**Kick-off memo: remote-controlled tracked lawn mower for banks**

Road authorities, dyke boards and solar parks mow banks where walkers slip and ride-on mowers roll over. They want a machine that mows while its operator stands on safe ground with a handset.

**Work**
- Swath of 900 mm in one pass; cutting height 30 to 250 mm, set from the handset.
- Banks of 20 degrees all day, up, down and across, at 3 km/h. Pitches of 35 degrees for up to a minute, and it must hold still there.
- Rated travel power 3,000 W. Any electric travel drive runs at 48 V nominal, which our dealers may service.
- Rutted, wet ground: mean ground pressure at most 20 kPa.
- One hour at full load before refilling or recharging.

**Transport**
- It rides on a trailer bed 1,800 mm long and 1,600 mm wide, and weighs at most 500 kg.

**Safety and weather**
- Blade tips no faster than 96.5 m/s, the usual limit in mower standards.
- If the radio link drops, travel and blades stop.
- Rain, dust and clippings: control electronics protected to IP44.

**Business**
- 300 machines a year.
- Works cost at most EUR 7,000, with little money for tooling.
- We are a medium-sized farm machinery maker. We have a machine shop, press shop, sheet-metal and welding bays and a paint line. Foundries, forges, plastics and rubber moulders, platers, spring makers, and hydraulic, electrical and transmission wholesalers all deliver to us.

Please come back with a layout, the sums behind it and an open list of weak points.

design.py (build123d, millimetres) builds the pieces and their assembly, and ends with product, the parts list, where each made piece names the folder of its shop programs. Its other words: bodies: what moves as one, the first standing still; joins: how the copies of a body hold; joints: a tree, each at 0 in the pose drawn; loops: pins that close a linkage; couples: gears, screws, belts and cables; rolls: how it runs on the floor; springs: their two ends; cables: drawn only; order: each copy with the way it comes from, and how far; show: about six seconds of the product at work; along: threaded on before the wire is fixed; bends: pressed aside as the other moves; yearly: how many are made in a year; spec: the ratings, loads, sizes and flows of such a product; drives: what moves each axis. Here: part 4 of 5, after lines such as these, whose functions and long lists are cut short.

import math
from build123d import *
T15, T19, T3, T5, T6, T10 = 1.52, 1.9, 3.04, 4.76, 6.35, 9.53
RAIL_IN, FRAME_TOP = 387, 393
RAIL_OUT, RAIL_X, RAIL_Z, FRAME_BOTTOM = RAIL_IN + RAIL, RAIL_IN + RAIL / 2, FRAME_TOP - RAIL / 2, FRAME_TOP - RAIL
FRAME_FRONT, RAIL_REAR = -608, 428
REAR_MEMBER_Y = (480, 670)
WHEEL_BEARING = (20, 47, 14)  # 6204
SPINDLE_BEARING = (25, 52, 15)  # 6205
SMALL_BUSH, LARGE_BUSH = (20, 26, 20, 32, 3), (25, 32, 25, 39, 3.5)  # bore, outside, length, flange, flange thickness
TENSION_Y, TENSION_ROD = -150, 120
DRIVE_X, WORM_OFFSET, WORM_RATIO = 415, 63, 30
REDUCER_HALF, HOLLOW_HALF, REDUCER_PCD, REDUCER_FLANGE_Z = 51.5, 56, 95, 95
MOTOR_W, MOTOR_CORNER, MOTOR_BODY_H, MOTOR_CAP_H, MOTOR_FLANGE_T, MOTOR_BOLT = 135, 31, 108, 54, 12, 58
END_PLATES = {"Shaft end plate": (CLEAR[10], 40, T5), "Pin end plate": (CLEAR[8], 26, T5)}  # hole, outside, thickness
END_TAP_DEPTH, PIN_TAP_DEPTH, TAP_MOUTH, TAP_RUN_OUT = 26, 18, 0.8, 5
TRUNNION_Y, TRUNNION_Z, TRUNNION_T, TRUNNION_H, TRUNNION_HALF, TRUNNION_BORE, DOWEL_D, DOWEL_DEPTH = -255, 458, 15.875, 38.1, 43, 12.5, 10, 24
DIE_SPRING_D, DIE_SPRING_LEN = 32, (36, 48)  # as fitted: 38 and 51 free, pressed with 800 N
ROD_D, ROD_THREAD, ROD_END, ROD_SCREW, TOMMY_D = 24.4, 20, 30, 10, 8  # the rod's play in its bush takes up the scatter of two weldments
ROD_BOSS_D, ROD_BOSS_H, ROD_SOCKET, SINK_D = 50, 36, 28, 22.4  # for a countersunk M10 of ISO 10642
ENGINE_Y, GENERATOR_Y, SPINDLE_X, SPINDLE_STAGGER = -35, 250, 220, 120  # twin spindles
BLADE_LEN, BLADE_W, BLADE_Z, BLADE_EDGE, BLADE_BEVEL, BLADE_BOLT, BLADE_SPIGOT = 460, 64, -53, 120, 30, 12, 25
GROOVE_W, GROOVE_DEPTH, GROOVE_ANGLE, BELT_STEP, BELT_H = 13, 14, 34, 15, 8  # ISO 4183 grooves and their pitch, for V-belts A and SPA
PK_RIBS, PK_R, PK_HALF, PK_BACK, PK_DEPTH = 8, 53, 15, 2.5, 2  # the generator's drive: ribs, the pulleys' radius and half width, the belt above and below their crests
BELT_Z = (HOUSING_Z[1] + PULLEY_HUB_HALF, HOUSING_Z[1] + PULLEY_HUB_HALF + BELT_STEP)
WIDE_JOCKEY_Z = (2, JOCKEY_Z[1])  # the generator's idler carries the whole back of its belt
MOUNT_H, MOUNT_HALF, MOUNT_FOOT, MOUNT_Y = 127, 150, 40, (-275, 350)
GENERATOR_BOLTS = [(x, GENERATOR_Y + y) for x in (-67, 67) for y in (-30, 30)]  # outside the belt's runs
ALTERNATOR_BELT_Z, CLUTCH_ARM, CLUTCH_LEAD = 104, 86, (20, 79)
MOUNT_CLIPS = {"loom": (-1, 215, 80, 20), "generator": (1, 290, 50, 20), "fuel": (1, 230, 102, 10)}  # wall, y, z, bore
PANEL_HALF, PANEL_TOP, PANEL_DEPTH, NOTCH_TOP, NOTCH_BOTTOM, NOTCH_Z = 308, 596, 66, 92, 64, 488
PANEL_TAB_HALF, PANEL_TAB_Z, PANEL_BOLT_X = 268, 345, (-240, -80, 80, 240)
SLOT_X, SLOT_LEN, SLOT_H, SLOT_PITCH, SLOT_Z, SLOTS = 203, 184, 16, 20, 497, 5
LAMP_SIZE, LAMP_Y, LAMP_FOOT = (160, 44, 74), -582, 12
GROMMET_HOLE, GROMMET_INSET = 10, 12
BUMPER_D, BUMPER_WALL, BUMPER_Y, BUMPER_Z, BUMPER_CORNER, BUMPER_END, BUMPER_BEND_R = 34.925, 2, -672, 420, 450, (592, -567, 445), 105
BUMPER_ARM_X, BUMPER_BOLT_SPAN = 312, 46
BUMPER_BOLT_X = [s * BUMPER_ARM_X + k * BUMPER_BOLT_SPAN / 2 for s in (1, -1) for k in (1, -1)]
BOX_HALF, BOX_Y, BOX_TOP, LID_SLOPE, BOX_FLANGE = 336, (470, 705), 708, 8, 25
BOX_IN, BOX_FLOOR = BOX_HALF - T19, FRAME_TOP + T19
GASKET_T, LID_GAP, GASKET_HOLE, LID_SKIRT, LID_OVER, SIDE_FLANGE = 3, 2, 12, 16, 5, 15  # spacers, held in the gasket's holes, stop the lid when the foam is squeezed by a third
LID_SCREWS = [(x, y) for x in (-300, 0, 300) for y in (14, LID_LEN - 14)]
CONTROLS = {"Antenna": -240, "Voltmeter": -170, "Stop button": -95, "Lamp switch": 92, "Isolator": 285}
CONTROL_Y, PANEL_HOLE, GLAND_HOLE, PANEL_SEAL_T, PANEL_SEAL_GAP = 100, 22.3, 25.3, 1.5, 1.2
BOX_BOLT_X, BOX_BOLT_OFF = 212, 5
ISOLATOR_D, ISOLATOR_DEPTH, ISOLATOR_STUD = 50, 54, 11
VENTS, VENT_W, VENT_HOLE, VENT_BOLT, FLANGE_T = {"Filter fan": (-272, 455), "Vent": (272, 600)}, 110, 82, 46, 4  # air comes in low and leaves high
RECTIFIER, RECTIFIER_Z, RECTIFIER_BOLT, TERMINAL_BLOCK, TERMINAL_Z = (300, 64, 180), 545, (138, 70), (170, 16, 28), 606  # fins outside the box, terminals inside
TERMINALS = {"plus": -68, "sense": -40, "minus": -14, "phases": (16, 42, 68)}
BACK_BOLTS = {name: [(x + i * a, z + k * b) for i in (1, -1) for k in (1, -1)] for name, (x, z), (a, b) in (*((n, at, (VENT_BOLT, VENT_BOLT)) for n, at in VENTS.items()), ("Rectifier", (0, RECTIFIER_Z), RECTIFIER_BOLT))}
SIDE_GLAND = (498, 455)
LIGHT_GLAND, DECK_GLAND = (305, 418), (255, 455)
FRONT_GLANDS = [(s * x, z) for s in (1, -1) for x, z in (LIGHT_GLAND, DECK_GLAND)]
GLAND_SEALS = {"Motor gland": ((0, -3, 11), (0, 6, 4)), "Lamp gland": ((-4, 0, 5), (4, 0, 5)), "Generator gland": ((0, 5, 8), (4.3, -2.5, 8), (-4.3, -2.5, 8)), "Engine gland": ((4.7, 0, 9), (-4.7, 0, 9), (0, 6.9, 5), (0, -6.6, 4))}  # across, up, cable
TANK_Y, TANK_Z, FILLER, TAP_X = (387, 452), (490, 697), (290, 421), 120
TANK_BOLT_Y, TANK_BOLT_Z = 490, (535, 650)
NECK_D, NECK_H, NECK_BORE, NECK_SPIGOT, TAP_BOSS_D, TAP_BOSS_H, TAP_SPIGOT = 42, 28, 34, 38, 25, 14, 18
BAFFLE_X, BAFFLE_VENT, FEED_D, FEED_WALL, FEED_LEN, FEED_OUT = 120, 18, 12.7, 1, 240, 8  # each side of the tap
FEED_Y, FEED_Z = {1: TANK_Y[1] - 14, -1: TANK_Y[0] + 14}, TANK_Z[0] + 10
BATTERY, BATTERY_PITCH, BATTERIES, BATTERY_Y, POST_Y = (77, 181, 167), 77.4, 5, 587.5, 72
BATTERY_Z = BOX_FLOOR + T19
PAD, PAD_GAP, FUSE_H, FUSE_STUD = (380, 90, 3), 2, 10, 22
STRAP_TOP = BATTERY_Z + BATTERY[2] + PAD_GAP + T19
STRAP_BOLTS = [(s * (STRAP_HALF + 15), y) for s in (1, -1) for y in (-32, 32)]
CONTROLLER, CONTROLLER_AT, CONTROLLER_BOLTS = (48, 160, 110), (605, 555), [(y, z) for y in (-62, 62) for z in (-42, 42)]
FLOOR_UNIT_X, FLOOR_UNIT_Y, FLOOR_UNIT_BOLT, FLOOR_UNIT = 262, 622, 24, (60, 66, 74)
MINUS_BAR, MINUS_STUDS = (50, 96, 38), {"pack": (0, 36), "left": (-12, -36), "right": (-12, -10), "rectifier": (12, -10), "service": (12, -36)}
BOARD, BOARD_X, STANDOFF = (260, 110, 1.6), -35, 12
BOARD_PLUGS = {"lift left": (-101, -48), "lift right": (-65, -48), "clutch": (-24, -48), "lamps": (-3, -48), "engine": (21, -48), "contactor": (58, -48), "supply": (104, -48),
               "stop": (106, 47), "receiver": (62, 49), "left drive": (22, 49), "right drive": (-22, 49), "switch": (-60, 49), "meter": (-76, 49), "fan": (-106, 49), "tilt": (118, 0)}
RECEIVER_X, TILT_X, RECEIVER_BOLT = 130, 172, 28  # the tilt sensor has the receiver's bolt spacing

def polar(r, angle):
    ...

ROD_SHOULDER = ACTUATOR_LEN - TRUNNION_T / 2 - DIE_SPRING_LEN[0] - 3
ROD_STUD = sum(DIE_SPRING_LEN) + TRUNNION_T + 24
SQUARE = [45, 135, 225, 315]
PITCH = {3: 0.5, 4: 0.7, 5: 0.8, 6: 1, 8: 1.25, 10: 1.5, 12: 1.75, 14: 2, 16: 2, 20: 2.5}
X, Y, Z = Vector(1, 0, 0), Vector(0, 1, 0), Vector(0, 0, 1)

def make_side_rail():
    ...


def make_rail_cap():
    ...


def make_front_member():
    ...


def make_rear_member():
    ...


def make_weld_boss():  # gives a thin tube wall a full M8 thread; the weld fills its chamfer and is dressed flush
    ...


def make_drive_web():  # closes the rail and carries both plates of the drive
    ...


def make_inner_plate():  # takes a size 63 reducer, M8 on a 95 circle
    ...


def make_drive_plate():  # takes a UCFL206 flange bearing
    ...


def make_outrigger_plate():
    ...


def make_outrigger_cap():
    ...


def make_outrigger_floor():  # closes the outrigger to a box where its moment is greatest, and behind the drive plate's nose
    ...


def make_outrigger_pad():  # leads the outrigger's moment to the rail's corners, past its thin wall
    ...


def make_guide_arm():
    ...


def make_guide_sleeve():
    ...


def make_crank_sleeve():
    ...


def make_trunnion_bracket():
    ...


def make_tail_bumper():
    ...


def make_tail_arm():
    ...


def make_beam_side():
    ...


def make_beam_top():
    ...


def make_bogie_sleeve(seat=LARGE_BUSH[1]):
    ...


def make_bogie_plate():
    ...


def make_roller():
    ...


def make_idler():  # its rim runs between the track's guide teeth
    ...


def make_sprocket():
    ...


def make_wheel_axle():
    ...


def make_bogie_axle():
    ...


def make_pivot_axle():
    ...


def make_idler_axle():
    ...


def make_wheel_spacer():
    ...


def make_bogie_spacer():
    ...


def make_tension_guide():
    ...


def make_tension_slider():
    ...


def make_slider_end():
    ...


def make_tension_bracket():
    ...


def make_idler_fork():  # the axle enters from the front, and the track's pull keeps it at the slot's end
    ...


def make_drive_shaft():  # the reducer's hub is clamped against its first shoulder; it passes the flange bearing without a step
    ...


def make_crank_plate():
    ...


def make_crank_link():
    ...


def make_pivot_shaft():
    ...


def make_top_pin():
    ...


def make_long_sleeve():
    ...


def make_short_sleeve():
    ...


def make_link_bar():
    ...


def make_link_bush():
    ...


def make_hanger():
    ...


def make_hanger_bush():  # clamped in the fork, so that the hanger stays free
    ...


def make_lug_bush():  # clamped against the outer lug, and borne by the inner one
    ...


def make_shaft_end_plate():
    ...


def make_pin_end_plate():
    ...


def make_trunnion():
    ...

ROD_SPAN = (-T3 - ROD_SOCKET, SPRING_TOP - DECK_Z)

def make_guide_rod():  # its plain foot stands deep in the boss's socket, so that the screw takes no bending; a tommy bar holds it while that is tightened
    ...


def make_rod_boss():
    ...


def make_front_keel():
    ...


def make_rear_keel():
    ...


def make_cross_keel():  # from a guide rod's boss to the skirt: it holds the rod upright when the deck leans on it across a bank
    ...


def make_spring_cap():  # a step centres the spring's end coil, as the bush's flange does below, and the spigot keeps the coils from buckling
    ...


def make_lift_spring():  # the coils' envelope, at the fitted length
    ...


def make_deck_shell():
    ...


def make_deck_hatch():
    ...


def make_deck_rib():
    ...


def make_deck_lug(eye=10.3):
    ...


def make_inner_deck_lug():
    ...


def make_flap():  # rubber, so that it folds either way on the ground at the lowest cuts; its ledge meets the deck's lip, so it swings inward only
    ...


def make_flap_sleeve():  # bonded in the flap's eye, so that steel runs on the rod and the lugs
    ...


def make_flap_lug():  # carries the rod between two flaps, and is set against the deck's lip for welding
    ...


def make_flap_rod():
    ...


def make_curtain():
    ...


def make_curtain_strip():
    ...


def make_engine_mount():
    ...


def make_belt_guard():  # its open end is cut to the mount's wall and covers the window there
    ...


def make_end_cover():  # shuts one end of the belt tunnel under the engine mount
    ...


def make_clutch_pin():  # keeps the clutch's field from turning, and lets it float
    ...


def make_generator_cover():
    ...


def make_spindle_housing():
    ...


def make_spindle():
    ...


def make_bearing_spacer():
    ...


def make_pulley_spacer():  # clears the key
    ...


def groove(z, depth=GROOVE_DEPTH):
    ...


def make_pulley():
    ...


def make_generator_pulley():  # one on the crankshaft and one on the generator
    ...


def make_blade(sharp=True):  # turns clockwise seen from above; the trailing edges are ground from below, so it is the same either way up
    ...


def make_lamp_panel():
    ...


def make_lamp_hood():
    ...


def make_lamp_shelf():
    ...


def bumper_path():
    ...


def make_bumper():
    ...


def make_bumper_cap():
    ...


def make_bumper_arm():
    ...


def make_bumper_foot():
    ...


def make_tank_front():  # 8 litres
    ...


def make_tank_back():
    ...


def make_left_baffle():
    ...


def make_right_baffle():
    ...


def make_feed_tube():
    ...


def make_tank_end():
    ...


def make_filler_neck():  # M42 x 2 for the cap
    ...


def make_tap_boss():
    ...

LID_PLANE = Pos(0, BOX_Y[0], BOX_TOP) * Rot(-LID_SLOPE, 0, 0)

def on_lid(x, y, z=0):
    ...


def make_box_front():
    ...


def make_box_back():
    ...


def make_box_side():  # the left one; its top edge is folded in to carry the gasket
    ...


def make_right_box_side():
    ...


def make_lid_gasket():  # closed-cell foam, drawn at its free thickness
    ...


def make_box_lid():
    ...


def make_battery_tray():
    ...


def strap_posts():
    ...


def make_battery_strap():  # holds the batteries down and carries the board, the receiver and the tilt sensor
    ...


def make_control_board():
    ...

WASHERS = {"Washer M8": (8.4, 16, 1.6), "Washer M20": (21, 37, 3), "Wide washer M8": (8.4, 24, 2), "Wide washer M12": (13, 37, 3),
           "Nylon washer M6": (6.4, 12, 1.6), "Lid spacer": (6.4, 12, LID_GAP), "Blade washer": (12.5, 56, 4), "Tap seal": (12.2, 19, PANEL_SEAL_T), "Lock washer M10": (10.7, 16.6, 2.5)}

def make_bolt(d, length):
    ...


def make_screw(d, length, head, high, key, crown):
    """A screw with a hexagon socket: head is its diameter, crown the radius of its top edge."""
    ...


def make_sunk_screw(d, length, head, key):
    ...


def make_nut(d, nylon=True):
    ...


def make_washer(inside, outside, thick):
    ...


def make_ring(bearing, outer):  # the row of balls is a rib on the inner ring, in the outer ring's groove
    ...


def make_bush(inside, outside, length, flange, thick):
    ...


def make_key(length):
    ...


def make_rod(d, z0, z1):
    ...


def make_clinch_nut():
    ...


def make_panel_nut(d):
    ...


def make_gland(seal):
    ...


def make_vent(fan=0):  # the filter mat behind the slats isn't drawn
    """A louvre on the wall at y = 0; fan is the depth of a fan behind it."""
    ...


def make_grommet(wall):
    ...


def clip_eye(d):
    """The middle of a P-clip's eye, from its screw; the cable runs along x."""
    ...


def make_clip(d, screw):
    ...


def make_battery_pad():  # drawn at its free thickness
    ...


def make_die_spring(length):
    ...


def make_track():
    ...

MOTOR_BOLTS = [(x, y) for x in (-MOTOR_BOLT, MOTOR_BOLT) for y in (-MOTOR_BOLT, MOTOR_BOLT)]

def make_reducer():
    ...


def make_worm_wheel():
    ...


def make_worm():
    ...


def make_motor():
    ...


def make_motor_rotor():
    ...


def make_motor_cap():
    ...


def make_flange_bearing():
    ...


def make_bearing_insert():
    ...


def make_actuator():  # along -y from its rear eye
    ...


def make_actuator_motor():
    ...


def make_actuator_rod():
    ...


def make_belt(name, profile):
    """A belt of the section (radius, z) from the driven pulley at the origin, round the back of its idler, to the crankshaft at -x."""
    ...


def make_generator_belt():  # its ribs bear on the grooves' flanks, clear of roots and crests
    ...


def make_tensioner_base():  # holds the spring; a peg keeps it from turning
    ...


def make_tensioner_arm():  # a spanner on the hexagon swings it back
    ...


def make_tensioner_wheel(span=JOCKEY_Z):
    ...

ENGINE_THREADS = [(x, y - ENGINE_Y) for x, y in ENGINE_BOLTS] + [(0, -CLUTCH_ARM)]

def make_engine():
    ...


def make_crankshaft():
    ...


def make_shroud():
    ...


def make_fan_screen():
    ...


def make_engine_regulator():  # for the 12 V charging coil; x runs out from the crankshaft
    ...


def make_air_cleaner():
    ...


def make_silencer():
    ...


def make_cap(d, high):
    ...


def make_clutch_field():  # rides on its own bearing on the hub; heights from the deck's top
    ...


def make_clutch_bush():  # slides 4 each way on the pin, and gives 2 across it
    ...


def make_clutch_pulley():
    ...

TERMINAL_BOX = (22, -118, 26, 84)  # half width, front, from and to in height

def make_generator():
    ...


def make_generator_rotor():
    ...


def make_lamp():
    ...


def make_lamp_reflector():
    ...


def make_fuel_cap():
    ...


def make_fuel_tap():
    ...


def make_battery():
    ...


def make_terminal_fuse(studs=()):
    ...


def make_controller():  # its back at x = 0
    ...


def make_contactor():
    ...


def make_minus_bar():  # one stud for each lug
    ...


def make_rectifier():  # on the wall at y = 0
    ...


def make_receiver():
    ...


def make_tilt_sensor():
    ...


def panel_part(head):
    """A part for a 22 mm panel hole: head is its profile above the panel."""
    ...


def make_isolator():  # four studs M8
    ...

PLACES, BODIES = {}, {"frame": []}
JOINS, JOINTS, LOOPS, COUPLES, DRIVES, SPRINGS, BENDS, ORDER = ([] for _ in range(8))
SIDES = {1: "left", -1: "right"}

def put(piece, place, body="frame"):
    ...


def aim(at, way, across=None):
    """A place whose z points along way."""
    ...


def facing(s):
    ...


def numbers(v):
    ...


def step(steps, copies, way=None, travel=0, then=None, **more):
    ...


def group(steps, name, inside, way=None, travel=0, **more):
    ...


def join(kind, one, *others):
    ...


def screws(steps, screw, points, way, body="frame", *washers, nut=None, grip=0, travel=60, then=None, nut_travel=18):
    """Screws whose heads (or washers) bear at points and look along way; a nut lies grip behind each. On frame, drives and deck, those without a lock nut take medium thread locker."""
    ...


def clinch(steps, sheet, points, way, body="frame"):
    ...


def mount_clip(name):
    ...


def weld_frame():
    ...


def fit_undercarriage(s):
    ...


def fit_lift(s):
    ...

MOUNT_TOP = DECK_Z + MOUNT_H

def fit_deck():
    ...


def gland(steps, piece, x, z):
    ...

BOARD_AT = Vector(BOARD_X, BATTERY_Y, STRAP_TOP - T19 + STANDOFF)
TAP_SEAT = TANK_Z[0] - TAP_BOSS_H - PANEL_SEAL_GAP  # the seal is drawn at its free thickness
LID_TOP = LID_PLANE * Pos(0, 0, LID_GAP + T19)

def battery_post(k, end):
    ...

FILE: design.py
def fit_box():
    steps = []
    front, tray, back = put("Box front", Pos()), put("Battery tray", Pos(0, BATTERY_Y, BOX_FLOOR)), put("Box back", Pos())
    step(steps, front)
    clinch(steps, front, [(x, BATTERY_Y + y, FRAME_TOP) for x, y in STRAP_BOLTS], -Z)
    step(steps, tray, Y, 250)
    inside = []
    step(inside, back)
    clinch(inside, back, [(x, BOX_Y[1] - T19, z) for bolts in BACK_BOLTS.values() for x, z in bolts], -Y)
    group(steps, "back wall", inside, Y, 50)
    join("weld", front, tray, back)
    walls = [put(piece, Pos(s * (BOX_HALF - T19 / 2), 0)) for s, piece in zip(SIDES, ("Box side", "Right box side"))]
    rim = [front, back, *walls]
    for s, side in zip(SIDES, walls):
        step(steps, side, s * X, 50)
        join("weld", side, front, back)
    for k, (x, y) in enumerate(LID_SCREWS):
        nut = put("Clinch nut M6", LID_PLANE * aim((x, y, -T19), -Z))
        step(steps, nut, path=[numbers(on_lid(0, 0, -10) - on_lid(0, 0)), [0, 60 - 120 * (k % 2), 0], [0, 0, 100]])
        join("press", nut, (front, back)[k % 2])
    for piece, (x, z) in zip(("Lamp gland", "Generator gland", "Lamp gland", "Engine gland"), FRONT_GLANDS):
        gland(steps, piece, x, z)
    for piece, (x, z) in {**VENTS, "Rectifier": (0, RECTIFIER_Z)}.items():
        step(steps, put(piece, Pos(x, BOX_Y[1], z)), Y, 40)
        screws(steps, "Button screw M6x12", [(x, BOX_Y[1] + FLANGE_T, z) for x, z in BACK_BOLTS[piece]], Y, travel=20)
    for s, piece in ((1, "Minus bar"), (-1, "Contactor")):
        step(steps, put("Motor gland", aim((s * BOX_HALF, *SIDE_GLAND), s * X, s * Y)), s * X, 20)
        step(steps, put("Gland nut", aim((s * BOX_IN, *SIDE_GLAND), -s * X)), path=[[-25 * s, 0, 0], [0, 60, 0], [0, 0, 350]])
        step(steps, put(piece, Pos(s * FLOOR_UNIT_X, FLOOR_UNIT_Y, BOX_FLOOR)), Z, 350)
        screws(steps, "Button screw M5x10", [(s * FLOOR_UNIT_X, FLOOR_UNIT_Y + k * FLOOR_UNIT_BOLT, FRAME_TOP) for k in (1, -1)], -Z, travel=20)
        step(steps, put("Controller", Pos(s * BOX_IN, *CONTROLLER_AT) * facing(s)), path=[[-SIDE_FLANGE * s, -15, 0], [0, 0, 250]])
        screws(steps, "Button screw M5x10", [(s * BOX_HALF, CONTROLLER_AT[0] + y, CONTROLLER_AT[1] + z) for y, z in CONTROLLER_BOLTS], s * X, travel=20)
    group(ORDER, "box", steps, Z, 300)
    for y, inward in zip(REAR_MEMBER_Y, (60, -60)):
        screws(ORDER, "Bolt M8x16", [(s * BOX_BOLT_X, y + BOX_BOLT_OFF, BOX_FLOOR) for s in SIDES], Z, travel=30, then=(0, inward, 330))

    for k in range(BATTERIES):
        step(ORDER, put("Battery", Pos(battery_post(k, 0).X, BATTERY_Y, BATTERY_Z)), Z, 350)
    steps = []
    strap, posts = put("Battery strap", Pos(0, BATTERY_Y, BOX_FLOOR)), [Vector(x, BATTERY_Y + y, STRAP_TOP - T19) for x, y in strap_posts()]
    standoffs = [put("Standoff M3x12", Pos(p)) for p in posts]
    join("press", strap, *standoffs)
    step(steps, strap)
    step(steps, standoffs, -Z, 20)
    pad = put("Battery pad", Pos(0, BATTERY_Y, STRAP_TOP - T19))
    step(steps, pad, -Z, 20)
    join("glue", pad, strap)  # self-adhesive
    step(steps, [put("Control board", Pos(BOARD_AT)), put("Receiver", Pos(RECEIVER_X, BATTERY_Y, BOARD_AT.Z)), put("Tilt sensor", Pos(TILT_X, BATTERY_Y, BOARD_AT.Z))], Z, 30)
    screws(steps, "Pan screw M3x8", [p + Z * (STANDOFF + BOARD[2]) for p in posts], Z, travel=20)
    group(ORDER, "strap", steps, Z, 350)
    screws(ORDER, "Bolt M6x10", [(x, BATTERY_Y + y, BOX_FLOOR + T19) for x, y in STRAP_BOLTS], Z, travel=30)
    fused = [battery_post(0, 1), battery_post(BATTERIES - 1, -1)]
    step(ORDER, [put(piece, Pos(p)) for piece, p in zip(("Main fuse", "Service fuse"), fused)], Z, 30)
    screws(ORDER, "Button screw M5x20", [p + Z * FUSE_H for p in fused], Z, travel=30)
    screws(ORDER, "Button screw M5x10", [p for k in range(BATTERIES) for end in (1, -1) if (p := battery_post(k, end)) not in fused], Z, travel=30)

    steps = []
    tank = put("Tank front", Pos())
    neck, socket, back = put("Filler neck", Pos(*FILLER, TANK_Z[1])), put("Tap boss", Pos(TAP_X, FILLER[1], TANK_Z[0])), put("Tank back", Pos(0, TANK_Y[1], sum(TANK_Z) / 2))
    step(steps, tank)
    step(steps, neck, Z, 20)
    step(steps, socket, -Z, 20)
    walls = []
    for s, side in reversed(SIDES.items()):
        inside, x = [], TAP_X + s * BAFFLE_X
        wall, tube = put(side.capitalize() + " baffle", Pos(x, 0)), put("Feed tube", aim((x + s * FEED_OUT, FEED_Y[s], FEED_Z), -s * X))
        step(inside, wall)
        step(inside, tube, -s * X, 30)
        group(steps, side + " baffle", inside, Y, 100)
        join("weld", wall, tube, tank)
        walls.append(wall)
    step(steps, back, Y, 20)
    join("weld", tank, neck, socket, back)  # TIG, tight all round
    join("weld", back, *walls)
    for s in SIDES:
        end = put("Tank end", Pos(s * (BOX_HALF + T3 / 2), 0))
        step(steps, end, s * X, 20)
        join("weld", end, tank, back)
    step(steps, put("Tap seal", aim((TAP_X, FILLER[1], TANK_Z[0] - TAP_BOSS_H), -Z)), -Z, 20)
    step(steps, put("Fuel tap", Pos(TAP_X, FILLER[1], TAP_SEAT) * Rot(0, 0, 90)), -Z, 20)
    step(steps, put("Fuel cap", Pos(*FILLER, TANK_Z[1] + NECK_H - 14)), Z, 30)
    group(ORDER, "tank", steps, Z, 300)
    for s in SIDES:
        for z in TANK_BOLT_Z:
            step(ORDER, put("Bolt M8x16", aim((s * (BOX_HALF + T3), TANK_BOLT_Y, z), s * X)), s * X, 25, 250 * Z)
            step(ORDER, put("Lock nut M8", aim((s * BOX_IN, TANK_BOLT_Y, z), -s * X)), path=[[-70 * s, 0, 0], [0, 40, 0], [0, 0, 250]])

    up, steps = on_lid(0, 0, 1) - on_lid(0, 0), []
    size = {name: name if name == "Isolator" else "Panel" for name in CONTROLS}
    gasket = put("Lid gasket", LID_PLANE)
    step(ORDER, gasket, up, 30)
    join("glue", gasket, *rim)  # self-adhesive
    step(ORDER, [put("Lid spacer", LID_PLANE * Pos(x, y)) for x, y in LID_SCREWS], up, 30)
    step(steps, put("Box lid", LID_PLANE * Pos(0, 0, LID_GAP)))
    step(steps, [put(size[name] + " seal", LID_TOP * Pos(x, CONTROL_Y)) for name, x in CONTROLS.items()], up, 20)
    step(steps, [put(piece, LID_TOP * Pos(x, CONTROL_Y, PANEL_SEAL_GAP)) for piece, x in CONTROLS.items()], up, 70)
    step(steps, [put(size[name] + " nut", LID_TOP * aim((x, CONTROL_Y, -T19), -Z)) for name, x in CONTROLS.items()], -up, 70)
    group(ORDER, "lid", steps, up, 80)
    screws(ORDER, "Button screw M6x12", [on_lid(x, y, LID_GAP + T19) for x, y in LID_SCREWS], up, "frame", "Nylon washer M6", travel=20)


def fit_front():
    steps, middle = [], FRAME_FRONT + PANEL_DEPTH / 2
    panel, shelf = put("Lamp panel", Pos(0, FRAME_FRONT)), put("Lamp shelf", Pos(0, middle, NOTCH_Z))
    hoods = [put("Lamp hood", Pos(0, middle) * facing(s)) for s in SIDES]
    join("weld", panel, shelf, *hoods)
    step(steps, panel)
    step(steps, shelf, Y, 100)
    step(steps, hoods, Y, 100)
    for s in SIDES:
        place = Pos(s * SLOT_X, LAMP_Y, NOTCH_Z)
        step(steps, [put("Lamp", place), put("Lamp reflector", place)], Y, 100)
        step(steps, put("Grommet", aim((s * PANEL_HALF, FRAME_FRONT + GROMMET_INSET, FRAME_TOP + GROMMET_INSET), s * X)), s * X, 10)
    screws(steps, "Bolt M8x16", [(s * SLOT_X, LAMP_Y, NOTCH_Z - T19) for s in SIDES], -Z, travel=60)
    group(ORDER, "lamp panel", steps, Z, 200)
    screws(ORDER, "Button screw M8x16", [(x, FRAME_FRONT - T19, RAIL_Z) for x in PANEL_BOLT_X], -Y, travel=20)

    steps, origin, points = [], Vector(0, BUMPER_Y, BUMPER_Z), bumper_path()
    bumper = put("Bumper", Pos(origin))
    step(steps, bumper)
    for s in SIDES:
        arm, foot = put("Bumper arm", Pos(origin + s * BUMPER_ARM_X * X)), put("Bumper foot", Pos(s * BUMPER_ARM_X, FRAME_FRONT, RAIL_Z))
        join("weld", arm, bumper, foot)
        step(steps, arm, (0, 1, -1.2), 60)
        step(steps, foot, Y, 30)
    for end, before in ((points[0], points[1]), (points[3], points[2])):
        cap = put("Bumper cap", Plane(origin=origin + end, z_dir=end - before).location)
        join("weld", cap, bumper)
        step(steps, cap, end - before, 30)
    group(ORDER, "bumper", steps, -Y, 4, then=250 * Z)
    screws(ORDER, "Bolt M8x20", [(x, FRAME_FRONT - T6, RAIL_Z) for x in BUMPER_BOLT_X], -Y)


weld_frame()
motors = [fit_undercarriage(s) for s in SIDES]
for s in SIDES:
    fit_lift(s)
fit_front()
fit_deck()
fit_box()
for motor, place in motors:
    step(ORDER, motor, Z, 250)
    screws(ORDER, "Cap screw M8x22", [place.position + Vector(x, y, MOTOR_FLANGE_T) for x, y in MOTOR_BOLTS], Z, travel=200)


def copies(piece, shape):
    return [place * shape for place in PLACES[piece]]


if __name__ == "__main__":
    assembly = Compound(children=[
        *copies("Front member", make_front_member()),  # Front member
        *copies("Rear member", make_rear_member()),  # Rear member
        *copies("Weld boss", make_weld_boss()),  # Weld boss
        *copies("Side rail", make_side_rail()),  # Side rail
        *copies("Rail cap", make_rail_cap()),  # Rail cap
        *copies("Crank sleeve", make_crank_sleeve()),  # Crank sleeve
        *copies("Drive web", make_drive_web()),  # Drive web
        *copies("Inner plate", make_inner_plate()),  # Inner plate
        *copies("Guide arm", make_guide_arm()),  # Guide arm
        *copies("Guide sleeve", make_guide_sleeve()),  # Guide sleeve
        *copies("Beam top", make_beam_top()),  # Beam top
        *copies("Beam side", make_beam_side()),  # Beam side
        *copies("Bogie sleeve", make_bogie_sleeve()),  # Bogie sleeve
        *copies("Tension guide", make_tension_guide()),  # Tension guide
        *copies("Tension bracket", make_tension_bracket()),  # Tension bracket
        *copies("Outrigger plate", make_outrigger_plate()),  # Outrigger plate
        *copies("Outrigger cap", make_outrigger_cap()),  # Outrigger cap
        *copies("Outrigger floor", make_outrigger_floor()),  # Outrigger floor
        *copies("Outrigger pad", make_outrigger_pad()),  # Outrigger pad
        *copies("Drive plate", make_drive_plate()),  # Drive plate
        *copies("Trunnion bracket", make_trunnion_bracket()),  # Trunnion bracket
        *copies("Tail arm", make_tail_arm()),  # Tail arm
        *copies("Tail bumper", make_tail_bumper()),  # Tail bumper
        *copies("Bumper cap", make_bumper_cap()),  # Bumper cap
        *copies("Flanged bush 20", make_bush(*SMALL_BUSH)),  # Flanged bush 20
        *copies("Flanged bush 25", make_bush(*LARGE_BUSH)),  # Flanged bush 25
        *copies("Cable clip 5", make_clip(5, 3)),  # Cable clip 5
        *copies("Pan screw M3x8", make_screw(3, 8, 5.6, 2.4, 2, 1.2)),  # Pan screw M3x8
        *copies("Roller", make_roller()),  # Roller
        *copies("Wheel axle", make_wheel_axle()),  # Wheel axle
        *copies("Bearing 6204 inner ring", make_ring(WHEEL_BEARING, outer=False)),  # Bearing 6204 inner ring
        *copies("Bearing 6204 outer ring", make_ring(WHEEL_BEARING, outer=True)),  # Bearing 6204 outer ring
        *copies("Wheel spacer", make_wheel_spacer()),  # Wheel spacer
        *copies("Washer M20", make_washer(*WASHERS["Washer M20"])),  # Washer M20
        *copies("Lock nut M20", make_nut(20)),  # Lock nut M20
        *copies("Pivot axle", make_pivot_axle()),  # Pivot axle
        *copies("Bogie axle", make_bogie_axle()),  # Bogie axle
        *copies("Bogie spacer", make_bogie_spacer()),  # Bogie spacer
        *copies("Bogie plate", make_bogie_plate()),  # Bogie plate
        *copies("Tension slider", make_tension_slider()),  # Tension slider
        *copies("Slider end", make_slider_end()),  # Slider end
        *copies("Idler fork", make_idler_fork()),  # Idler fork
        *copies("Tension screw", make_rod(16, 0, TENSION_ROD)),  # Tension screw
        *copies("Nut M16", make_nut(16, nylon=False)),  # Nut M16
        *copies("Idler", make_idler()),  # Idler
        *copies("Idler axle", make_idler_axle()),  # Idler axle
        *copies("Reducer", make_reducer()),  # Reducer
        *copies("Worm wheel", make_worm_wheel()),  # Worm wheel
        *copies("Worm", make_worm()),  # Worm
        *copies("Cap screw M8x22", make_screw(8, 22, 13, 8, 6, 0.8)),  # Cap screw M8x22
        *copies("Drive shaft", make_drive_shaft()),  # Drive shaft
        *copies("Flange bearing", make_flange_bearing()),  # Flange bearing
        *copies("Bearing insert", make_bearing_insert()),  # Bearing insert
        *copies("Key 8x7x56", make_key(56)),  # Key 8x7x56
        *copies("Bolt M14x45", make_bolt(14, 45)),  # Bolt M14x45
        *copies("Lock nut M14", make_nut(14)),  # Lock nut M14
        *copies("Shaft end plate", make_shaft_end_plate()),  # Shaft end plate
        *copies("Lock washer M10", make_washer(*WASHERS["Lock washer M10"])),  # Lock washer M10
        *copies("Bolt M10x25", make_bolt(10, 25)),  # Bolt M10x25
        *copies("Sprocket", make_sprocket()),  # Sprocket
        *copies("Track", make_track()),  # Track
        *copies("Motor", make_motor()),  # Motor
        *copies("Motor rotor", make_motor_rotor()),  # Motor rotor
        *copies("Motor cap", make_motor_cap()),  # Motor cap
        *copies("Pivot shaft", make_pivot_shaft()),  # Pivot shaft
        *copies("Top pin", make_top_pin()),  # Top pin
        *copies("Crank plate", make_crank_plate()),  # Crank plate
        *copies("Hanger", make_hanger()),  # Hanger
        *copies("Hanger bush", make_hanger_bush()),  # Hanger bush
        *copies("Bolt M10x35", make_bolt(10, 35)),  # Bolt M10x35
        *copies("Lock nut M10", make_nut(10)),  # Lock nut M10
        *copies("Long sleeve", make_long_sleeve()),  # Long sleeve
        *copies("Crank link", make_crank_link()),  # Crank link
        *copies("Pin end plate", make_pin_end_plate()),  # Pin end plate
        *copies("Bolt M8x20", make_bolt(8, 20)),  # Bolt M8x20
        *copies("Short sleeve", make_short_sleeve()),  # Short sleeve
        *copies("Actuator", make_actuator()),  # Actuator
        *copies("Actuator rod", make_actuator_rod()),  # Actuator rod
        *copies("Actuator motor", make_actuator_motor()),  # Actuator motor
        *copies("Wide washer M12", make_washer(*WASHERS["Wide washer M12"])),  # Wide washer M12

        *copies("Short die spring", make_die_spring(DIE_SPRING_LEN[0])),  # Short die spring
        *copies("Trunnion", make_trunnion()),  # Trunnion
        *copies("Long die spring", make_die_spring(DIE_SPRING_LEN[1])),  # Long die spring
        *copies("Lock nut M12", make_nut(12)),  # Lock nut M12
        *copies("Dowel 10x28", make_rod(DOWEL_D, 0, 28)),  # Dowel 10x28
        *copies("Link bar", make_link_bar()),  # Link bar
        *copies("Link bush", make_link_bush()),  # Link bush
        *copies("Wide washer M8", make_washer(*WASHERS["Wide washer M8"])),  # Wide washer M8
        *copies("Bolt M8x16", make_bolt(8, 16)),  # Bolt M8x16
        *copies("Lamp panel", make_lamp_panel()),  # Lamp panel
        *copies("Lamp shelf", make_lamp_shelf()),  # Lamp shelf
        *copies("Lamp hood", make_lamp_hood()),  # Lamp hood
        *copies("Lamp", make_lamp()),  # Lamp
        *copies("Lamp reflector", make_lamp_reflector()),  # Lamp reflector
        *copies("Grommet", make_grommet(T19)),  # Grommet
        *copies("Button screw M8x16", make_screw(8, 16, 14, 4.4, 5, 3.5)),  # Button screw M8x16
        *copies("Bumper", make_bumper()),  # Bumper
        *copies("Bumper arm", make_bumper_arm()),  # Bumper arm
        *copies("Bumper foot", make_bumper_foot()),  # Bumper foot
        *copies("Deck shell", make_deck_shell()),  # Deck shell
        *copies("Deck rib", make_deck_rib()),  # Deck rib
        *copies("Rod boss", make_rod_boss()),  # Rod boss
        *copies("Front keel", make_front_keel()),  # Front keel
        *copies("Rear keel", make_rear_keel()),  # Rear keel
        *copies("Cross keel", make_cross_keel()),  # Cross keel
        *copies("Flap lug", make_flap_lug()),  # Flap lug
        *copies("Deck lug", make_deck_lug()),  # Deck lug
        *copies("Inner deck lug", make_inner_deck_lug()),  # Inner deck lug
        *copies("Lug bush", make_lug_bush()),  # Lug bush
        *copies("Bolt M10x40", make_bolt(10, 40)),  # Bolt M10x40
        *copies("Clinch nut M6", make_clinch_nut()),  # Clinch nut M6
        *copies("Flap", make_flap()),  # Flap
        *copies("Flap sleeve", make_flap_sleeve()),  # Flap sleeve
        *copies("Flap rod", make_flap_rod()),  # Flap rod
        *copies("Lock nut M8", make_nut(8)),  # Lock nut M8
        *copies("Curtain", make_curtain()),  # Curtain
        *copies("Curtain strip", make_curtain_strip()),  # Curtain strip
        *copies("Bolt M6x20", make_bolt(6, 20)),  # Bolt M6x20
        *copies("Lock nut M6", make_nut(6)),  # Lock nut M6
        *copies("Spindle housing", make_spindle_housing()),  # Spindle housing
        *copies("Spindle", make_spindle()),  # Spindle
        *copies("Bearing 6205 inner ring", make_ring(SPINDLE_BEARING, outer=False)),  # Bearing 6205 inner ring
        *copies("Bearing 6205 outer ring", make_ring(SPINDLE_BEARING, outer=True)),  # Bearing 6205 outer ring
        *copies("Bearing spacer", make_bearing_spacer()),  # Bearing spacer
        *copies("Key 8x7x36", make_key(36)),  # Key 8x7x36
        *copies("Pulley", make_pulley()),  # Pulley
        *copies("Pulley spacer", make_pulley_spacer()),  # Pulley spacer
        *copies("Washer M8", make_washer(*WASHERS["Washer M8"])),  # Washer M8
        *copies("Engine mount", make_engine_mount()),  # Engine mount
        *copies("Thick grommet", make_grommet(T5)),  # Thick grommet
        *copies("Engine", make_engine()),  # Engine
        *copies("Crankshaft", make_crankshaft()),  # Crankshaft
        *copies("Engine shroud", make_shroud()),  # Engine shroud
        *copies("Fan screen", make_fan_screen()),  # Fan screen
        *copies("Air cleaner", make_air_cleaner()),  # Air cleaner
        *copies("Silencer", make_silencer()),  # Silencer
        *copies("Oil cap", make_cap(54, 20)),  # Oil cap
        *copies("Governor knob", make_cap(34, 26)),  # Governor knob
        *copies("Engine regulator", make_engine_regulator()),  # Engine regulator
        *copies("Generator", make_generator()),  # Generator
        *copies("Generator rotor", make_generator_rotor()),  # Generator rotor
        *copies("Key 8x7x80", make_key(80)),  # Key 8x7x80
        *copies("Key 8x7x20", make_key(20)),  # Key 8x7x20
        *copies("Generator pulley", make_generator_pulley()),  # Generator pulley
        *copies("Generator belt", make_generator_belt()),  # Generator belt
        *copies("Clutch field", make_clutch_field()),  # Clutch field
        *copies("Clutch pulley", make_clutch_pulley()),  # Clutch pulley
        *copies("Clutch bush", make_clutch_bush()),  # Clutch bush
        *copies("Clutch pin", make_clutch_pin()),  # Clutch pin
        *copies("Bolt M8x70", make_bolt(8, 70)),  # Bolt M8x70
        *copies("Tensioner base", make_tensioner_base()),  # Tensioner base
        *copies("Tensioner arm", make_tensioner_arm()),  # Tensioner arm
        *copies("Tensioner wheel", make_tensioner_wheel()),  # Tensioner wheel
        *copies("Wide tensioner wheel", make_tensioner_wheel(WIDE_JOCKEY_Z)),  # Wide tensioner wheel
        *copies("End cover", make_end_cover()),  # End cover
        *copies("Generator cover", make_generator_cover()),  # Generator cover
        *copies("Button screw M6x12", make_screw(6, 12, 10.5, 3.3, 4, 2.6)),  # Button screw M6x12
        *copies("Belt guard", make_belt_guard()),  # Belt guard
        *copies("Button screw M6x10", make_screw(6, 10, 10.5, 3.3, 4, 2.6)),  # Button screw M6x10
        *copies("Cable clip 20", make_clip(20, 4)),  # Cable clip 20
        *copies("Pan screw M4x8", make_screw(4, 8, 8, 3.1, 2.5, 1.6)),  # Pan screw M4x8
        *copies("Cable clip 10", make_clip(10, 4)),  # Cable clip 10
        *copies("Cutter belt", make_belt("Cutter belt", groove(0, BELT_H))),  # Cutter belt
        *copies("Deck hatch", make_deck_hatch()),  # Deck hatch
        *copies("Blade", make_blade()),  # Blade
        *copies("Blade washer", make_washer(*WASHERS["Blade washer"])),  # Blade washer
        *copies("Bolt M12x25", make_bolt(BLADE_BOLT, 25)),  # Bolt M12x25
        *copies("Guide rod", make_guide_rod()),  # Guide rod
        *copies("Sunk screw M10x30", make_sunk_screw(ROD_SCREW, 30, SINK_D, 6)),  # Sunk screw M10x30
        *copies("Lift spring", make_lift_spring()),  # Lift spring
        *copies("Spring cap", make_spring_cap()),  # Spring cap
        *copies("Box front", make_box_front()),  # Box front
        *copies("Battery tray", make_battery_tray()),  # Battery tray
        *copies("Box back", make_box_back()),  # Box back
        *copies("Box side", make_box_side()),  # Box side
        *copies("Right box side", make_right_box_side()),  # Right box side
        *copies("Lamp gland", make_gland(GLAND_SEALS["Lamp gland"])),  # Lamp gland
        *copies("Gland nut", make_panel_nut(25)),  # Gland nut
        *copies("Generator gland", make_gland(GLAND_SEALS["Generator gland"])),  # Generator gland
        *copies("Engine gland", make_gland(GLAND_SEALS["Engine gland"])),  # Engine gland
        *copies("Vent", make_vent()),  # Vent
        *copies("Filter fan", make_vent(fan=27)),  # Filter fan
        *copies("Minus bar", make_minus_bar()),  # Minus bar
        *copies("Motor gland", make_gland(GLAND_SEALS["Motor gland"])),  # Motor gland
        *copies("Rectifier", make_rectifier()),  # Rectifier
        *copies("Button screw M5x10", make_screw(5, 10, 9.5, 2.75, 3, 2.2)),  # Button screw M5x10
        *copies("Controller", make_controller()),  # Controller
        *copies("Contactor", make_contactor()),  # Contactor
        *copies("Battery", make_battery()),  # Battery
        *copies("Battery strap", make_battery_strap()),  # Battery strap
        *copies("Standoff M3x12", make_washer(3, 4.2, STANDOFF)),  # Standoff M3x12
        *copies("Battery pad", make_battery_pad()),  # Battery pad
        *copies("Control board", make_control_board()),  # Control board
        *copies("Receiver", make_receiver()),  # Receiver
        *copies("Tilt sensor", make_tilt_sensor()),  # Tilt sensor
        *copies("Bolt M6x10", make_bolt(6, 10)),  # Bolt M6x10
        *copies("Main fuse", make_terminal_fuse()),  # Main fuse
        *copies("Service fuse", make_terminal_fuse((-FUSE_STUD, FUSE_STUD))),  # Service fuse
        *copies("Button screw M5x20", make_screw(5, 20, 9.5, 2.75, 3, 2.2)),  # Button screw M5x20
        *copies("Tank front", make_tank_front()),  # Tank front
        *copies("Filler neck", make_filler_neck()),  # Filler neck
        *copies("Tap boss", make_tap_boss()),  # Tap boss
        *copies("Tank back", make_tank_back()),  # Tank back
        *copies("Left baffle", make_left_baffle()),  # Left baffle
        *copies("Right baffle", make_right_baffle()),  # Right baffle
        *copies("Feed tube", make_feed_tube()),  # Feed tube
        *copies("Tap seal", make_washer(*WASHERS["Tap seal"])),  # Tap seal
        *copies("Tank end", make_tank_end()),  # Tank end
        *copies("Fuel tap", make_fuel_tap()),  # Fuel tap
        *copies("Fuel cap", make_fuel_cap()),  # Fuel cap
        *copies("Lid gasket", make_lid_gasket()),  # Lid gasket
        *copies("Lid spacer", make_washer(*WASHERS["Lid spacer"])),  # Lid spacer
        *copies("Box lid", make_box_lid()),  # Box lid
        *copies("Panel seal", make_washer(22, 29, PANEL_SEAL_T)),  # Panel seal
        *copies("Antenna", panel_part([(25, 0), (25, 6), (16, 22, 10), (0, 22)])),  # Antenna
        *copies("Voltmeter", panel_part([(17, 0), (17, 10, 2), (0, 10)])),  # Voltmeter
        *copies("Stop button", panel_part([(15, 0), (15, 8), (11, 8), (11, 16), (22, 16), (22, 30, 4), (0, 30)])),  # Stop button
        *copies("Lamp switch", panel_part([(15, 0), (15, 4), (11, 5), (11, 18, 4), (0, 18)])),  # Lamp switch
        *copies("Isolator", make_isolator()),  # Isolator
        *copies("Isolator seal", make_washer(ISOLATOR_D, 60, PANEL_SEAL_T)),  # Isolator seal
        *copies("Isolator nut", make_panel_nut(ISOLATOR_D)),  # Isolator nut
        *copies("Panel nut", make_panel_nut(22)),  # Panel nut
        *copies("Nylon washer M6", make_washer(*WASHERS["Nylon washer M6"])),  # Nylon washer M6
    ])

BLACK, ZINC, PLASTIC = "black paint", "zinc steel", "black plastic"
MILD, STRONG, SHEET, SHAFT, ALLOY, IRON = "mild steel S235", "structural steel S355", "steel DC01", "steel C45", "alloy steel 42CrMo4", "cast iron"


def made(material, finish, *names):
    return {name: {"folder": name.lower().replace(" ", "_"), "material": material, "finish": finish} for name in names}


def thread(d, start, end, male=False, pitch=None):
    return {"male": male, "d": d, "pitch": pitch or PITCH[d], "from": numbers(start), "to": numbers(end)}


def unit(name, finish, material, grams, *threads):
    return {"bought": name, "finish": finish, "material": material, "grams": grams, **({"threads": list(threads)} if threads else {})}


def end_thread(z):
    return thread(10, (0, 0, z), (0, 0, z + END_TAP_DEPTH))


REDUCER = "worm gearbox reducer NMRV063 1:30, hollow shaft 25"
MOTOR = "brushless motor 48 V 1500 W at 3000 rpm, 4200 rpm without load, with Hall sensors and spring-applied brake 8 N m"
ACTUATOR = "linear actuator 12 V 48 W, 2500 N, 150 stroke, self-locking, with limit switches set to 130 and a position potentiometer"
ENGINE = "petrol engine, one cylinder of 608 cc, vertical shaft 25, 13.5 kW at 3600 rpm, electric start, fuel pump, automatic choke and electronic governor"
CLUTCH = "electric blade clutch with brake 12 V 48 W, two grooves A, rubber bush in its torque arm"
TENSIONER = "sprung belt tensioner 20 N m, arm 90, 57 degrees of travel, flat idler 76 on sealed bearings"
GENERATOR = "permanent-magnet generator 56 V 5000 W, fused at 100 A a phase in its terminal box"
LAMP = "LED work lamp 12 V 18 W"
FLANGE_BEARING = "flange bearing unit UCFL206, locked on the shaft by its two set screws"
PANEL_THREAD = thread(22, (0, 0, 0), (0, 0, -13), True, 1.5)
FLOOR_THREADS = [thread(5, (0, k * FLOOR_UNIT_BOLT, 0), (0, k * FLOOR_UNIT_BOLT, 12)) for k in (1, -1)]

PIECES = {
    **made(MILD, BLACK, "Side rail", "Rail cap", "Front member", "Rear member", "Drive web", "Inner plate", "Drive plate", "Outrigger cap", "Guide arm", "Guide sleeve", "Crank sleeve",
           "Trunnion bracket", "Beam side", "Beam top", "Bogie sleeve", "Bogie plate", "Tension guide", "Tension slider", "Slider end", "Tension bracket", "Idler fork", "Crank plate", "Crank link",
           "Long sleeve", "Short sleeve", "Link bar", "Hanger", "Trunnion", "Rod boss", "Spring cap", "Deck shell", "Deck rib", "Deck lug", "Curtain strip", "Engine mount",
           "Bumper", "Bumper arm", "Bumper foot", "Filler neck", "Tap boss", "Tank end", "Weld boss", "Bumper cap", "Tail bumper", "Tail arm", "Front keel", "Rear keel", "Deck hatch", "Flap lug",
           "Outrigger floor", "Outrigger pad", "Inner deck lug", "Feed tube"),
    **made(STRONG, BLACK, "Outrigger plate", "Pivot shaft", "Top pin"),
    **made(SHEET, BLACK, "Belt guard", "End cover", "Left baffle", "Right baffle", "Right box side", "Generator cover", "Lamp panel", "Lamp hood", "Lamp shelf", "Tank front", "Tank back", "Box front", "Box back", "Box side", "Box lid", "Battery tray"),
    **made("rubber EPDM", "#2b2e33 plastic", "Flap"),
    **made(SHEET, ZINC, "Battery strap"),
    **made(SHAFT, ZINC, "Wheel axle", "Bogie axle", "Pivot axle", "Idler axle", "Spindle"),
    **made(ALLOY, ZINC, "Drive shaft"),  # bar as sold, quenched and tempered to 650 MPa yield
    **made(ALLOY, "chrome", "Guide rod"),
    **made(MILD, ZINC, "Wheel spacer", "Bogie spacer", "Bearing spacer", "Pulley spacer", "Pulley", "Flap rod", "Hanger bush", "Lug bush", "Clutch pin", "Flap sleeve", *END_PLATES),
    **made(IRON, ZINC, "Roller"),
    **made(IRON, BLACK, "Idler", "Spindle housing"),
    **made("ductile iron", ZINC, "Sprocket"),
    **made("phosphor bronze", "bronze", "Link bush"),
    **made("wear steel 450 HB", "blackened steel", "Blade"),
    **made("spring steel", "#8f1d1d paint", "Lift spring"),
    **made("rubber EPDM", "black rubber", "Curtain"),
    **made("foam", "black rubber", "Lid gasket"),
    **made("FR4", "green", "Control board"),
    **made(MILD, BLACK, "Cross keel"),
    **made(MILD, ZINC, "Generator pulley"),
    **{f"{word} M{d}x{length}": {"bought": f"{standard} M{d}x{length}"} for word, standard, sizes in (
        ("Bolt", "ISO4017", ((6, 10), (6, 20), (8, 16), (8, 20), (8, 70), (10, 25), (10, 35), (10, 40), (12, 25), (14, 45))), ("Cap screw", "ISO4762", ((8, 22),)), ("Sunk screw", "ISO10642", ((10, 30),)),
        ("Button screw", "ISO7380", ((5, 10), (5, 20), (6, 10), (6, 12), (8, 16))), ("Pan screw", "ISO7045", ((3, 8), (4, 8)))) for d, length in sizes},
    **{f"Lock nut M{d}": {"bought": f"ISO7040 M{d}"} for d in (6, 8, 10, 12, 14, 20)},
    **{f"Washer M{d}": {"bought": f"ISO7089 M{d}"} for d in (8, 20)},
    **{f"Wide washer M{d}": {"bought": f"wide washer ISO 7093 for M{d}", "finish": ZINC, "material": "steel"} for d in (8, 12)},
    **{f"Bearing {size} {which} ring": {"bought": f"sealed ball bearing {size}-2RS C3", "finish": "steel", "material": "steel"} for size in (6204, 6205) for which in ("inner", "outer")},
    **{f"Key 8x7x{length}": {"bought": f"parallel key DIN 6885 A 8x7x{length}", "finish": "steel", "material": "steel"} for length in (20, 36, 56, 80)},
    **{f"Cable clip {d}": unit(f"nylon P-clip for {d} mm", PLASTIC, "PA6", 2) for d in (5, 10, 20)},
    "Nylon washer M6": {"bought": "NYLON M6"},
    "Lid spacer": unit("nylon spacer 6.4 x 12 x 2", "white plastic", "PA6", 1),
    "Blade washer": unit("cupped spring washer for mower blades 12.5 x 56 x 4, drawn flat", "blackened steel", "spring steel", 74),
    "Tap seal": unit("flat NBR seal 12 x 19 x 1.5, for petrol", "black rubber", "rubber NBR", 1),
    "Lock washer M10": unit("wedge lock washer pair DIN 25201 for M10", ZINC, "steel", 2),
    "Nut M16": {"bought": "ISO4032 M16"},
    "Tension screw": unit(f"threaded stud DIN 976 M16 x {TENSION_ROD}", ZINC, "steel", 160, thread(16, (0, 0, 0), (0, 0, TENSION_ROD), True)),
    "Dowel 10x28": {"bought": "ISO2338 10x28"},
    "Clinch nut M6": {"bought": "CLINCH M6"},
    "Standoff M3x12": {"bought": "STANDOFF M3x12"},
    "Flanged bush 20": unit("sintered bronze flanged bush ISO 2795 20 x 26 x 20", "bronze", "sintered bronze", 35),
    "Flanged bush 25": unit("sintered bronze flanged bush ISO 2795 25 x 32 x 25", "bronze", "sintered bronze", 62),
    "Short die spring": unit("die spring ISO 10243 red 32 x 38", "#c0282e paint", "spring steel", 85),
    "Long die spring": unit("die spring ISO 10243 red 32 x 51", "#c0282e paint", "spring steel", 115),
    "Track": unit("rubber track belt 180 x 60 x 52 with steel cores and cords", "black rubber", "rubber", 27000),
    "Reducer": unit(REDUCER, "aluminium", "aluminium", 3900, *(thread(8, (x, y + WORM_OFFSET, REDUCER_FLANGE_Z), (x, y + WORM_OFFSET, REDUCER_FLANGE_Z - 10)) for x, y in MOTOR_BOLTS),
                    *(thread(8, (s * REDUCER_HALF, *polar(REDUCER_PCD / 2, a)), (s * (REDUCER_HALF - 15), *polar(REDUCER_PCD / 2, a))) for s in SIDES for a in SQUARE)),
    "Worm wheel": unit(REDUCER, "bronze", "bronze", 1600),
    "Worm": unit(REDUCER, "steel", "steel", 700),
    "Motor": unit(MOTOR, "aluminium", "aluminium", 5000),
    "Motor rotor": unit(MOTOR, "steel", "steel", 1900),
    "Motor cap": unit(MOTOR, PLASTIC, "PA6", 200),
    "Flange bearing": unit(FLANGE_BEARING, "#20407a paint", "cast iron", 730),
    "Bearing insert": unit(FLANGE_BEARING, "steel", "steel", 200),
    "Actuator": unit(ACTUATOR, "aluminium", "aluminium", 750),
    "Actuator motor": unit(ACTUATOR, "#26282b paint", "steel", 650),
    "Actuator rod": unit(ACTUATOR, "chrome", "steel", 400, thread(12, (0, 0, ROD_SHOULDER + ROD_STUD), (0, 0, ROD_SHOULDER + ROD_STUD - 32), True)),
    "Engine": unit(ENGINE, "#4b4e52 paint", "aluminium", 24000, *(thread(8, (x, y, 0), (x, y, 22)) for x, y in ENGINE_THREADS)),
    "Crankshaft": unit(ENGINE, "steel", "steel", 10500, end_thread(BELT_Z[0] - 10.5 - MOUNT_H)),
    "Engine shroud": unit(ENGINE, "#2c2e31 plastic", "PA6-GF30", 1200),
    "Fan screen": unit(ENGINE, PLASTIC, "PA6-GF30", 170),
    "Air cleaner": unit(ENGINE, "#2c2e31 plastic", "PP", 600),
    "Silencer": unit(ENGINE, "#38342f paint", "steel", 2400),
    "Oil cap": unit(ENGINE, "#e0c020 plastic", "PA6", 30),
    "Governor knob": unit(ENGINE, "#d8601e plastic", "PA6", 15),
    "Engine regulator": unit(ENGINE, "aluminium", "aluminium", 70),
    "Clutch field": unit(CLUTCH, BLACK, "steel", 1700),
    "Clutch pulley": unit(CLUTCH, ZINC, "steel", 2900),
    "Clutch bush": unit(CLUTCH, "black rubber", "rubber", 4),
    "Tensioner base": unit(TENSIONER, "aluminium", "aluminium", 300, end_thread(0)),
    "Tensioner arm": unit(TENSIONER, ZINC, "steel", 320),
    "Tensioner wheel": unit(TENSIONER, PLASTIC, "PA6-GF30", 280),
    "Wide tensioner wheel": unit(TENSIONER, PLASTIC, "PA6-GF30", 300),
    "Generator": unit(GENERATOR, "aluminium", "aluminium", 8000, *(thread(8, (x, y - GENERATOR_Y, 0), (x, y - GENERATOR_Y, 18)) for x, y in GENERATOR_BOLTS)),
    "Generator rotor": unit(GENERATOR, "steel", "steel", 4400, end_thread(ALTERNATOR_BELT_Z - PK_HALF + 0.5 - MOUNT_H)),
    "Cutter belt": unit("aramid-cord mower V-belt A33, datum length 868", "black rubber", "rubber", 95),
    "Generator belt": unit("poly-V belt 8PK940, EPDM, effective length 940", "black rubber", "rubber", 150),
    "Lamp": unit(LAMP, BLACK, "aluminium", 380, thread(8, (0, 0, 0), (0, 0, 16))),
    "Lamp reflector": unit(LAMP, "#e4e8ec plastic", "PC", 50),
    "Grommet": unit("rubber grommet for a 10 mm hole in 2 mm sheet", "black rubber", "rubber", 1),
    "Thick grommet": unit("rubber grommet for a 10 mm hole in 5 mm plate", "black rubber", "rubber", 1),
    "Vent": unit("louvred outlet filter IP54 with gasket, 25 cm2 free", PLASTIC, "ABS", 70),
    "Filter fan": unit("louvred filter fan IP54 with gasket, 12 V 2 W, 35 m3/h", PLASTIC, "ABS", 160),
    "Battery pad": unit("self-adhesive foam pad 380 x 90 x 3", "black rubber", "foam", 15),
    "Fuel cap": unit("fuel cap with lock, NBR gasket and roll-over valve (lets air in, and no fuel out), M42 x 2", "#2f8fa8 plastic", "PA6", 140, thread(NECK_D, (0, 0, 0), (0, 0, 14), pitch=2)),
    "Fuel tap": unit("fuel tap M12 with strainer and swivelling body", ZINC, "zinc", 60, thread(12, (0, 0, 0), (0, 0, 13), True)),
    "Battery": unit("sealed lead battery 12 V 20 Ah", PLASTIC, "ABS", 6100, *(thread(5, (0, k * POST_Y, BATTERY[2] + 4), (0, k * POST_Y, BATTERY[2] - 8)) for k in (1, -1))),
    "Main fuse": unit("battery terminal fuse 58 V 175 A", "#c03020 plastic", "PBT-GF30", 20),
    "Service fuse": unit("twin battery terminal fuse 58 V, 150 A and 30 A", "#c03020 plastic", "PBT-GF30", 60),
    "Controller": unit("brushless motor controller 48 V 100 A with brake output", "aluminium", "aluminium", 1100, *(thread(5, (0, y, z), (-12, y, z)) for y, z in CONTROLLER_BOLTS)),
    "Contactor": unit("sealed contactor 48 V 200 A, coil 12 V 6 W", PLASTIC, "PBT-GF30", 450, *FLOOR_THREADS),
    "Rectifier": unit("rectifier and charge regulator 56 V 100 A with heat sink 0.4 K/W and flange gasket, output fuse 125 A, battery current limit and temperature probe", "aluminium", "aluminium", 3400),
    "Minus bar": unit("minus bus bar with shunt 200 A 50 mV, five studs M8", "brass", "brass", 320, *FLOOR_THREADS),
    "Receiver": unit("radio receiver 2.4 GHz 5 V, serial output, with failsafe, sold with its handset", PLASTIC, "ABS", 20),
    "Tilt sensor": unit("tilt sensor 5 V, two axes, with gyroscope, serial output", PLASTIC, "ABS", 25),
    **{name: unit("cable gland M25 x 1.5, seal for " + " + ".join(str(d) for *_, d in seal) + " mm", PLASTIC, "PA6", 16, thread(25, (0, 0, 0), (0, 0, -9), True, 1.5)) for name, seal in GLAND_SEALS.items()},
    "Gland nut": unit("gland lock nut M25 x 1.5", PLASTIC, "PA6", 3, thread(25, (0, 0, 0), (0, 0, 5), pitch=1.5)),
    "Panel seal": unit("flat rubber seal 22 x 29 x 1.5", "black rubber", "rubber", 1),
    "Panel nut": unit("panel nut M22 x 1.5", PLASTIC, "PA6", 2, thread(22, (0, 0, 0), (0, 0, 5), pitch=1.5)),
    "Antenna": unit("dome antenna 2.4 GHz", "white plastic", "ASA", 35, PANEL_THREAD),
    "Voltmeter": unit("panel voltmeter 22 mm, 5 to 100 V", PLASTIC, "PC", 20, PANEL_THREAD),
    "Stop button": unit("emergency stop switch 22 mm, latching, 10 A", "#c8201e plastic", "PA6", 45, PANEL_THREAD),
    "Lamp switch": unit("rocker switch 22 mm, 12 V 10 A", "#c8201e plastic", "PA6", 12, PANEL_THREAD),
    "Isolator": unit("two-pole battery isolator switch 48 V 200 A", "#d8c8c4 plastic", "PA6-GF30", 260, thread(ISOLATOR_D, (0, 0, 0), (0, 0, -13), True, 1.5)),
    "Isolator seal": unit("flat rubber seal 50 x 60 x 1.5", "black rubber", "rubber", 2),
    "Isolator nut": unit("panel nut M50 x 1.5", PLASTIC, "PA6", 6, thread(ISOLATOR_D, (0, 0, 0), (0, 0, 5), pitch=1.5)),
}
PIECES["Guide rod"]["threads"] = [end_thread(ROD_SPAN[0])]

RED, ORANGE, DARK = "#b01818 plastic", "#e0561e plastic", "black rubber"


def cable(d, finish, *corners, bend=None):
    """A cable along corners, each a point on the frame or (body, point), bent to a little over three diameters, or to the radius of its loom."""
    bodies, points = zip(*((c[0], Vector(c[1])) if isinstance(tuple(c)[0], str) else ("frame", Vector(c)) for c in corners))
    ways = [(b - a).normalized() for a, b in zip(points, points[1:])]
    through = [(bodies[0], points[0], ways[0])]
    for body, at, before, after in zip(bodies[1:], points[1:], ways, ways[1:]):
        reach = (bend or 3.2 * d) * math.tan(math.radians(before.get_angle(after)) / 2)
        through += [(body, at - before * reach, before), (body, at + after * reach, after)]
    through.append((bodies[-1], points[-1], ways[-1]))
    return {"d": d, "finish": finish, "through": [[body, [round(n, 1) for n in at], numbers(way)] for body, at, way in through]}


def rise(a, z):
    a = Vector(a)
    return [a, Vector(a.X, a.Y, z)]


def over(a, b, z):
    """From a to b inside the box, by a lane at height z."""
    return [*rise(a, z), *rise(b, z)[::-1]]


def slack(a, b, z, *lane):
    """Like over, but by way of the points of lane, where it lies loose."""
    return [*rise(a, z), *((x, y, z) for x, y in lane), *rise(b, z)[::-1]]


def plug(name):
    return BOARD_AT + Vector(*BOARD_PLUGS[name], BOARD[2])


def under_lid(name):
    return (LID_TOP * Pos(CONTROLS[name], CONTROL_Y, PANEL_SEAL_GAP - 34)).position


def isolator_stud(i, k):
    return (LID_TOP * Pos(CONTROLS["Isolator"] + i * ISOLATOR_STUD, CONTROL_Y + k * ISOLATOR_STUD, PANEL_SEAL_GAP - ISOLATOR_DEPTH)).position


def minus_stud(name):
    x, y = MINUS_STUDS[name]
    return Vector(FLOOR_UNIT_X + x, FLOOR_UNIT_Y + y, BOX_FLOOR + MINUS_BAR[2])


def to_rectifier(x, y=640):
    """The last two points of a lead to one of the rectifier's terminals."""
    return [Vector(x, y, TERMINAL_Z), Vector(x, BOX_Y[1] - TERMINAL_BLOCK[1], TERMINAL_Z)]


def controller_post(s, y, end=1):
    return Vector(s * (BOX_IN - CONTROLLER[0] / 2), CONTROLLER_AT[0] + y, CONTROLLER_AT[1] + end * (CONTROLLER[2] / 2 + 8))


def contactor_post(k):
    return Vector(-FLOOR_UNIT_X, FLOOR_UNIT_Y + 18 * k, BOX_FLOOR + FLOOR_UNIT[2] + 10)


def on_deck(*points):
    return [("deck", p) for p in points]


def terminal(k, end, high=0):
    return battery_post(k, end) + Z * (high + 2.75)


def mount_eye(name):
    return (mount_clip(name) * Pos(clip_eye(MOUNT_CLIPS[name][3]))).position


def beside(middle, across, up):
    """The corners of a lead that keeps its place in a bundle; the bundle starts downward and then runs forward through a gland, in which across and up are measured."""
    middle = [Vector(p) for p in middle]
    ways, lead = [(b - a).normalized() for a, b in zip(middle, middle[1:])], [middle[0] + Vector(across, -up, 0)]
    for at, before, after in zip(middle[1:], ways, ways[1:] + ways[-1:]):
        lead.append(lead[-1] + before * ((at - lead[-1]).dot(before + after) / before.dot(before + after)))
    return lead


def loom_lead(k, finish, start, lane, onward):
    """One of the engine loom's four leads: from start by a lane inside the box, beside the others through gland, service loop and clip, then onward from there."""
    (across, up, d), x, z, eye = GLAND_SEALS["Engine gland"][k], -DECK_GLAND[0], DECK_GLAND[1], mount_eye("loom")
    lead = beside(((x, LOOM_Y, lane), (x, LOOM_Y, z), (x, LOOP_Y, z), (eye.X, LOOP_Y, eye.Z), eye - 40 * Y), across, up)
    return cable(d, finish, start, (start.X, start.Y, lane), *lead[:3], *on_deck(lead[3], *onward(lead[4])), bend=LOOM_BEND)


def phase_lead(k):
    """One of the generator's three leads of 16 mm2, from the rectifier to its terminal box."""
    (across, up, d), (x, z), eye, y, high = GLAND_SEALS["Generator gland"][k], DECK_GLAND, mount_eye("generator"), GENERATOR_Y + TERMINAL_BOX[1] + 16, MOUNT_TOP + sum(TERMINAL_BOX[2:]) / 2
    lead = beside(((x, LOOM_Y - 10, TERMINAL_Z), (x, LOOM_Y - 10, z), (x, LOOP_Y + 12, z), (eye.X, LOOP_Y + 12, eye.Z), (eye.X, y, eye.Z), (eye.X, y, high), (TERMINAL_BOX[0], y, high)), across, up)
    return cable(d, DARK, *to_rectifier(TERMINALS["phases"][k], 650)[::-1], *lead[:3], *on_deck(*lead[3:]))
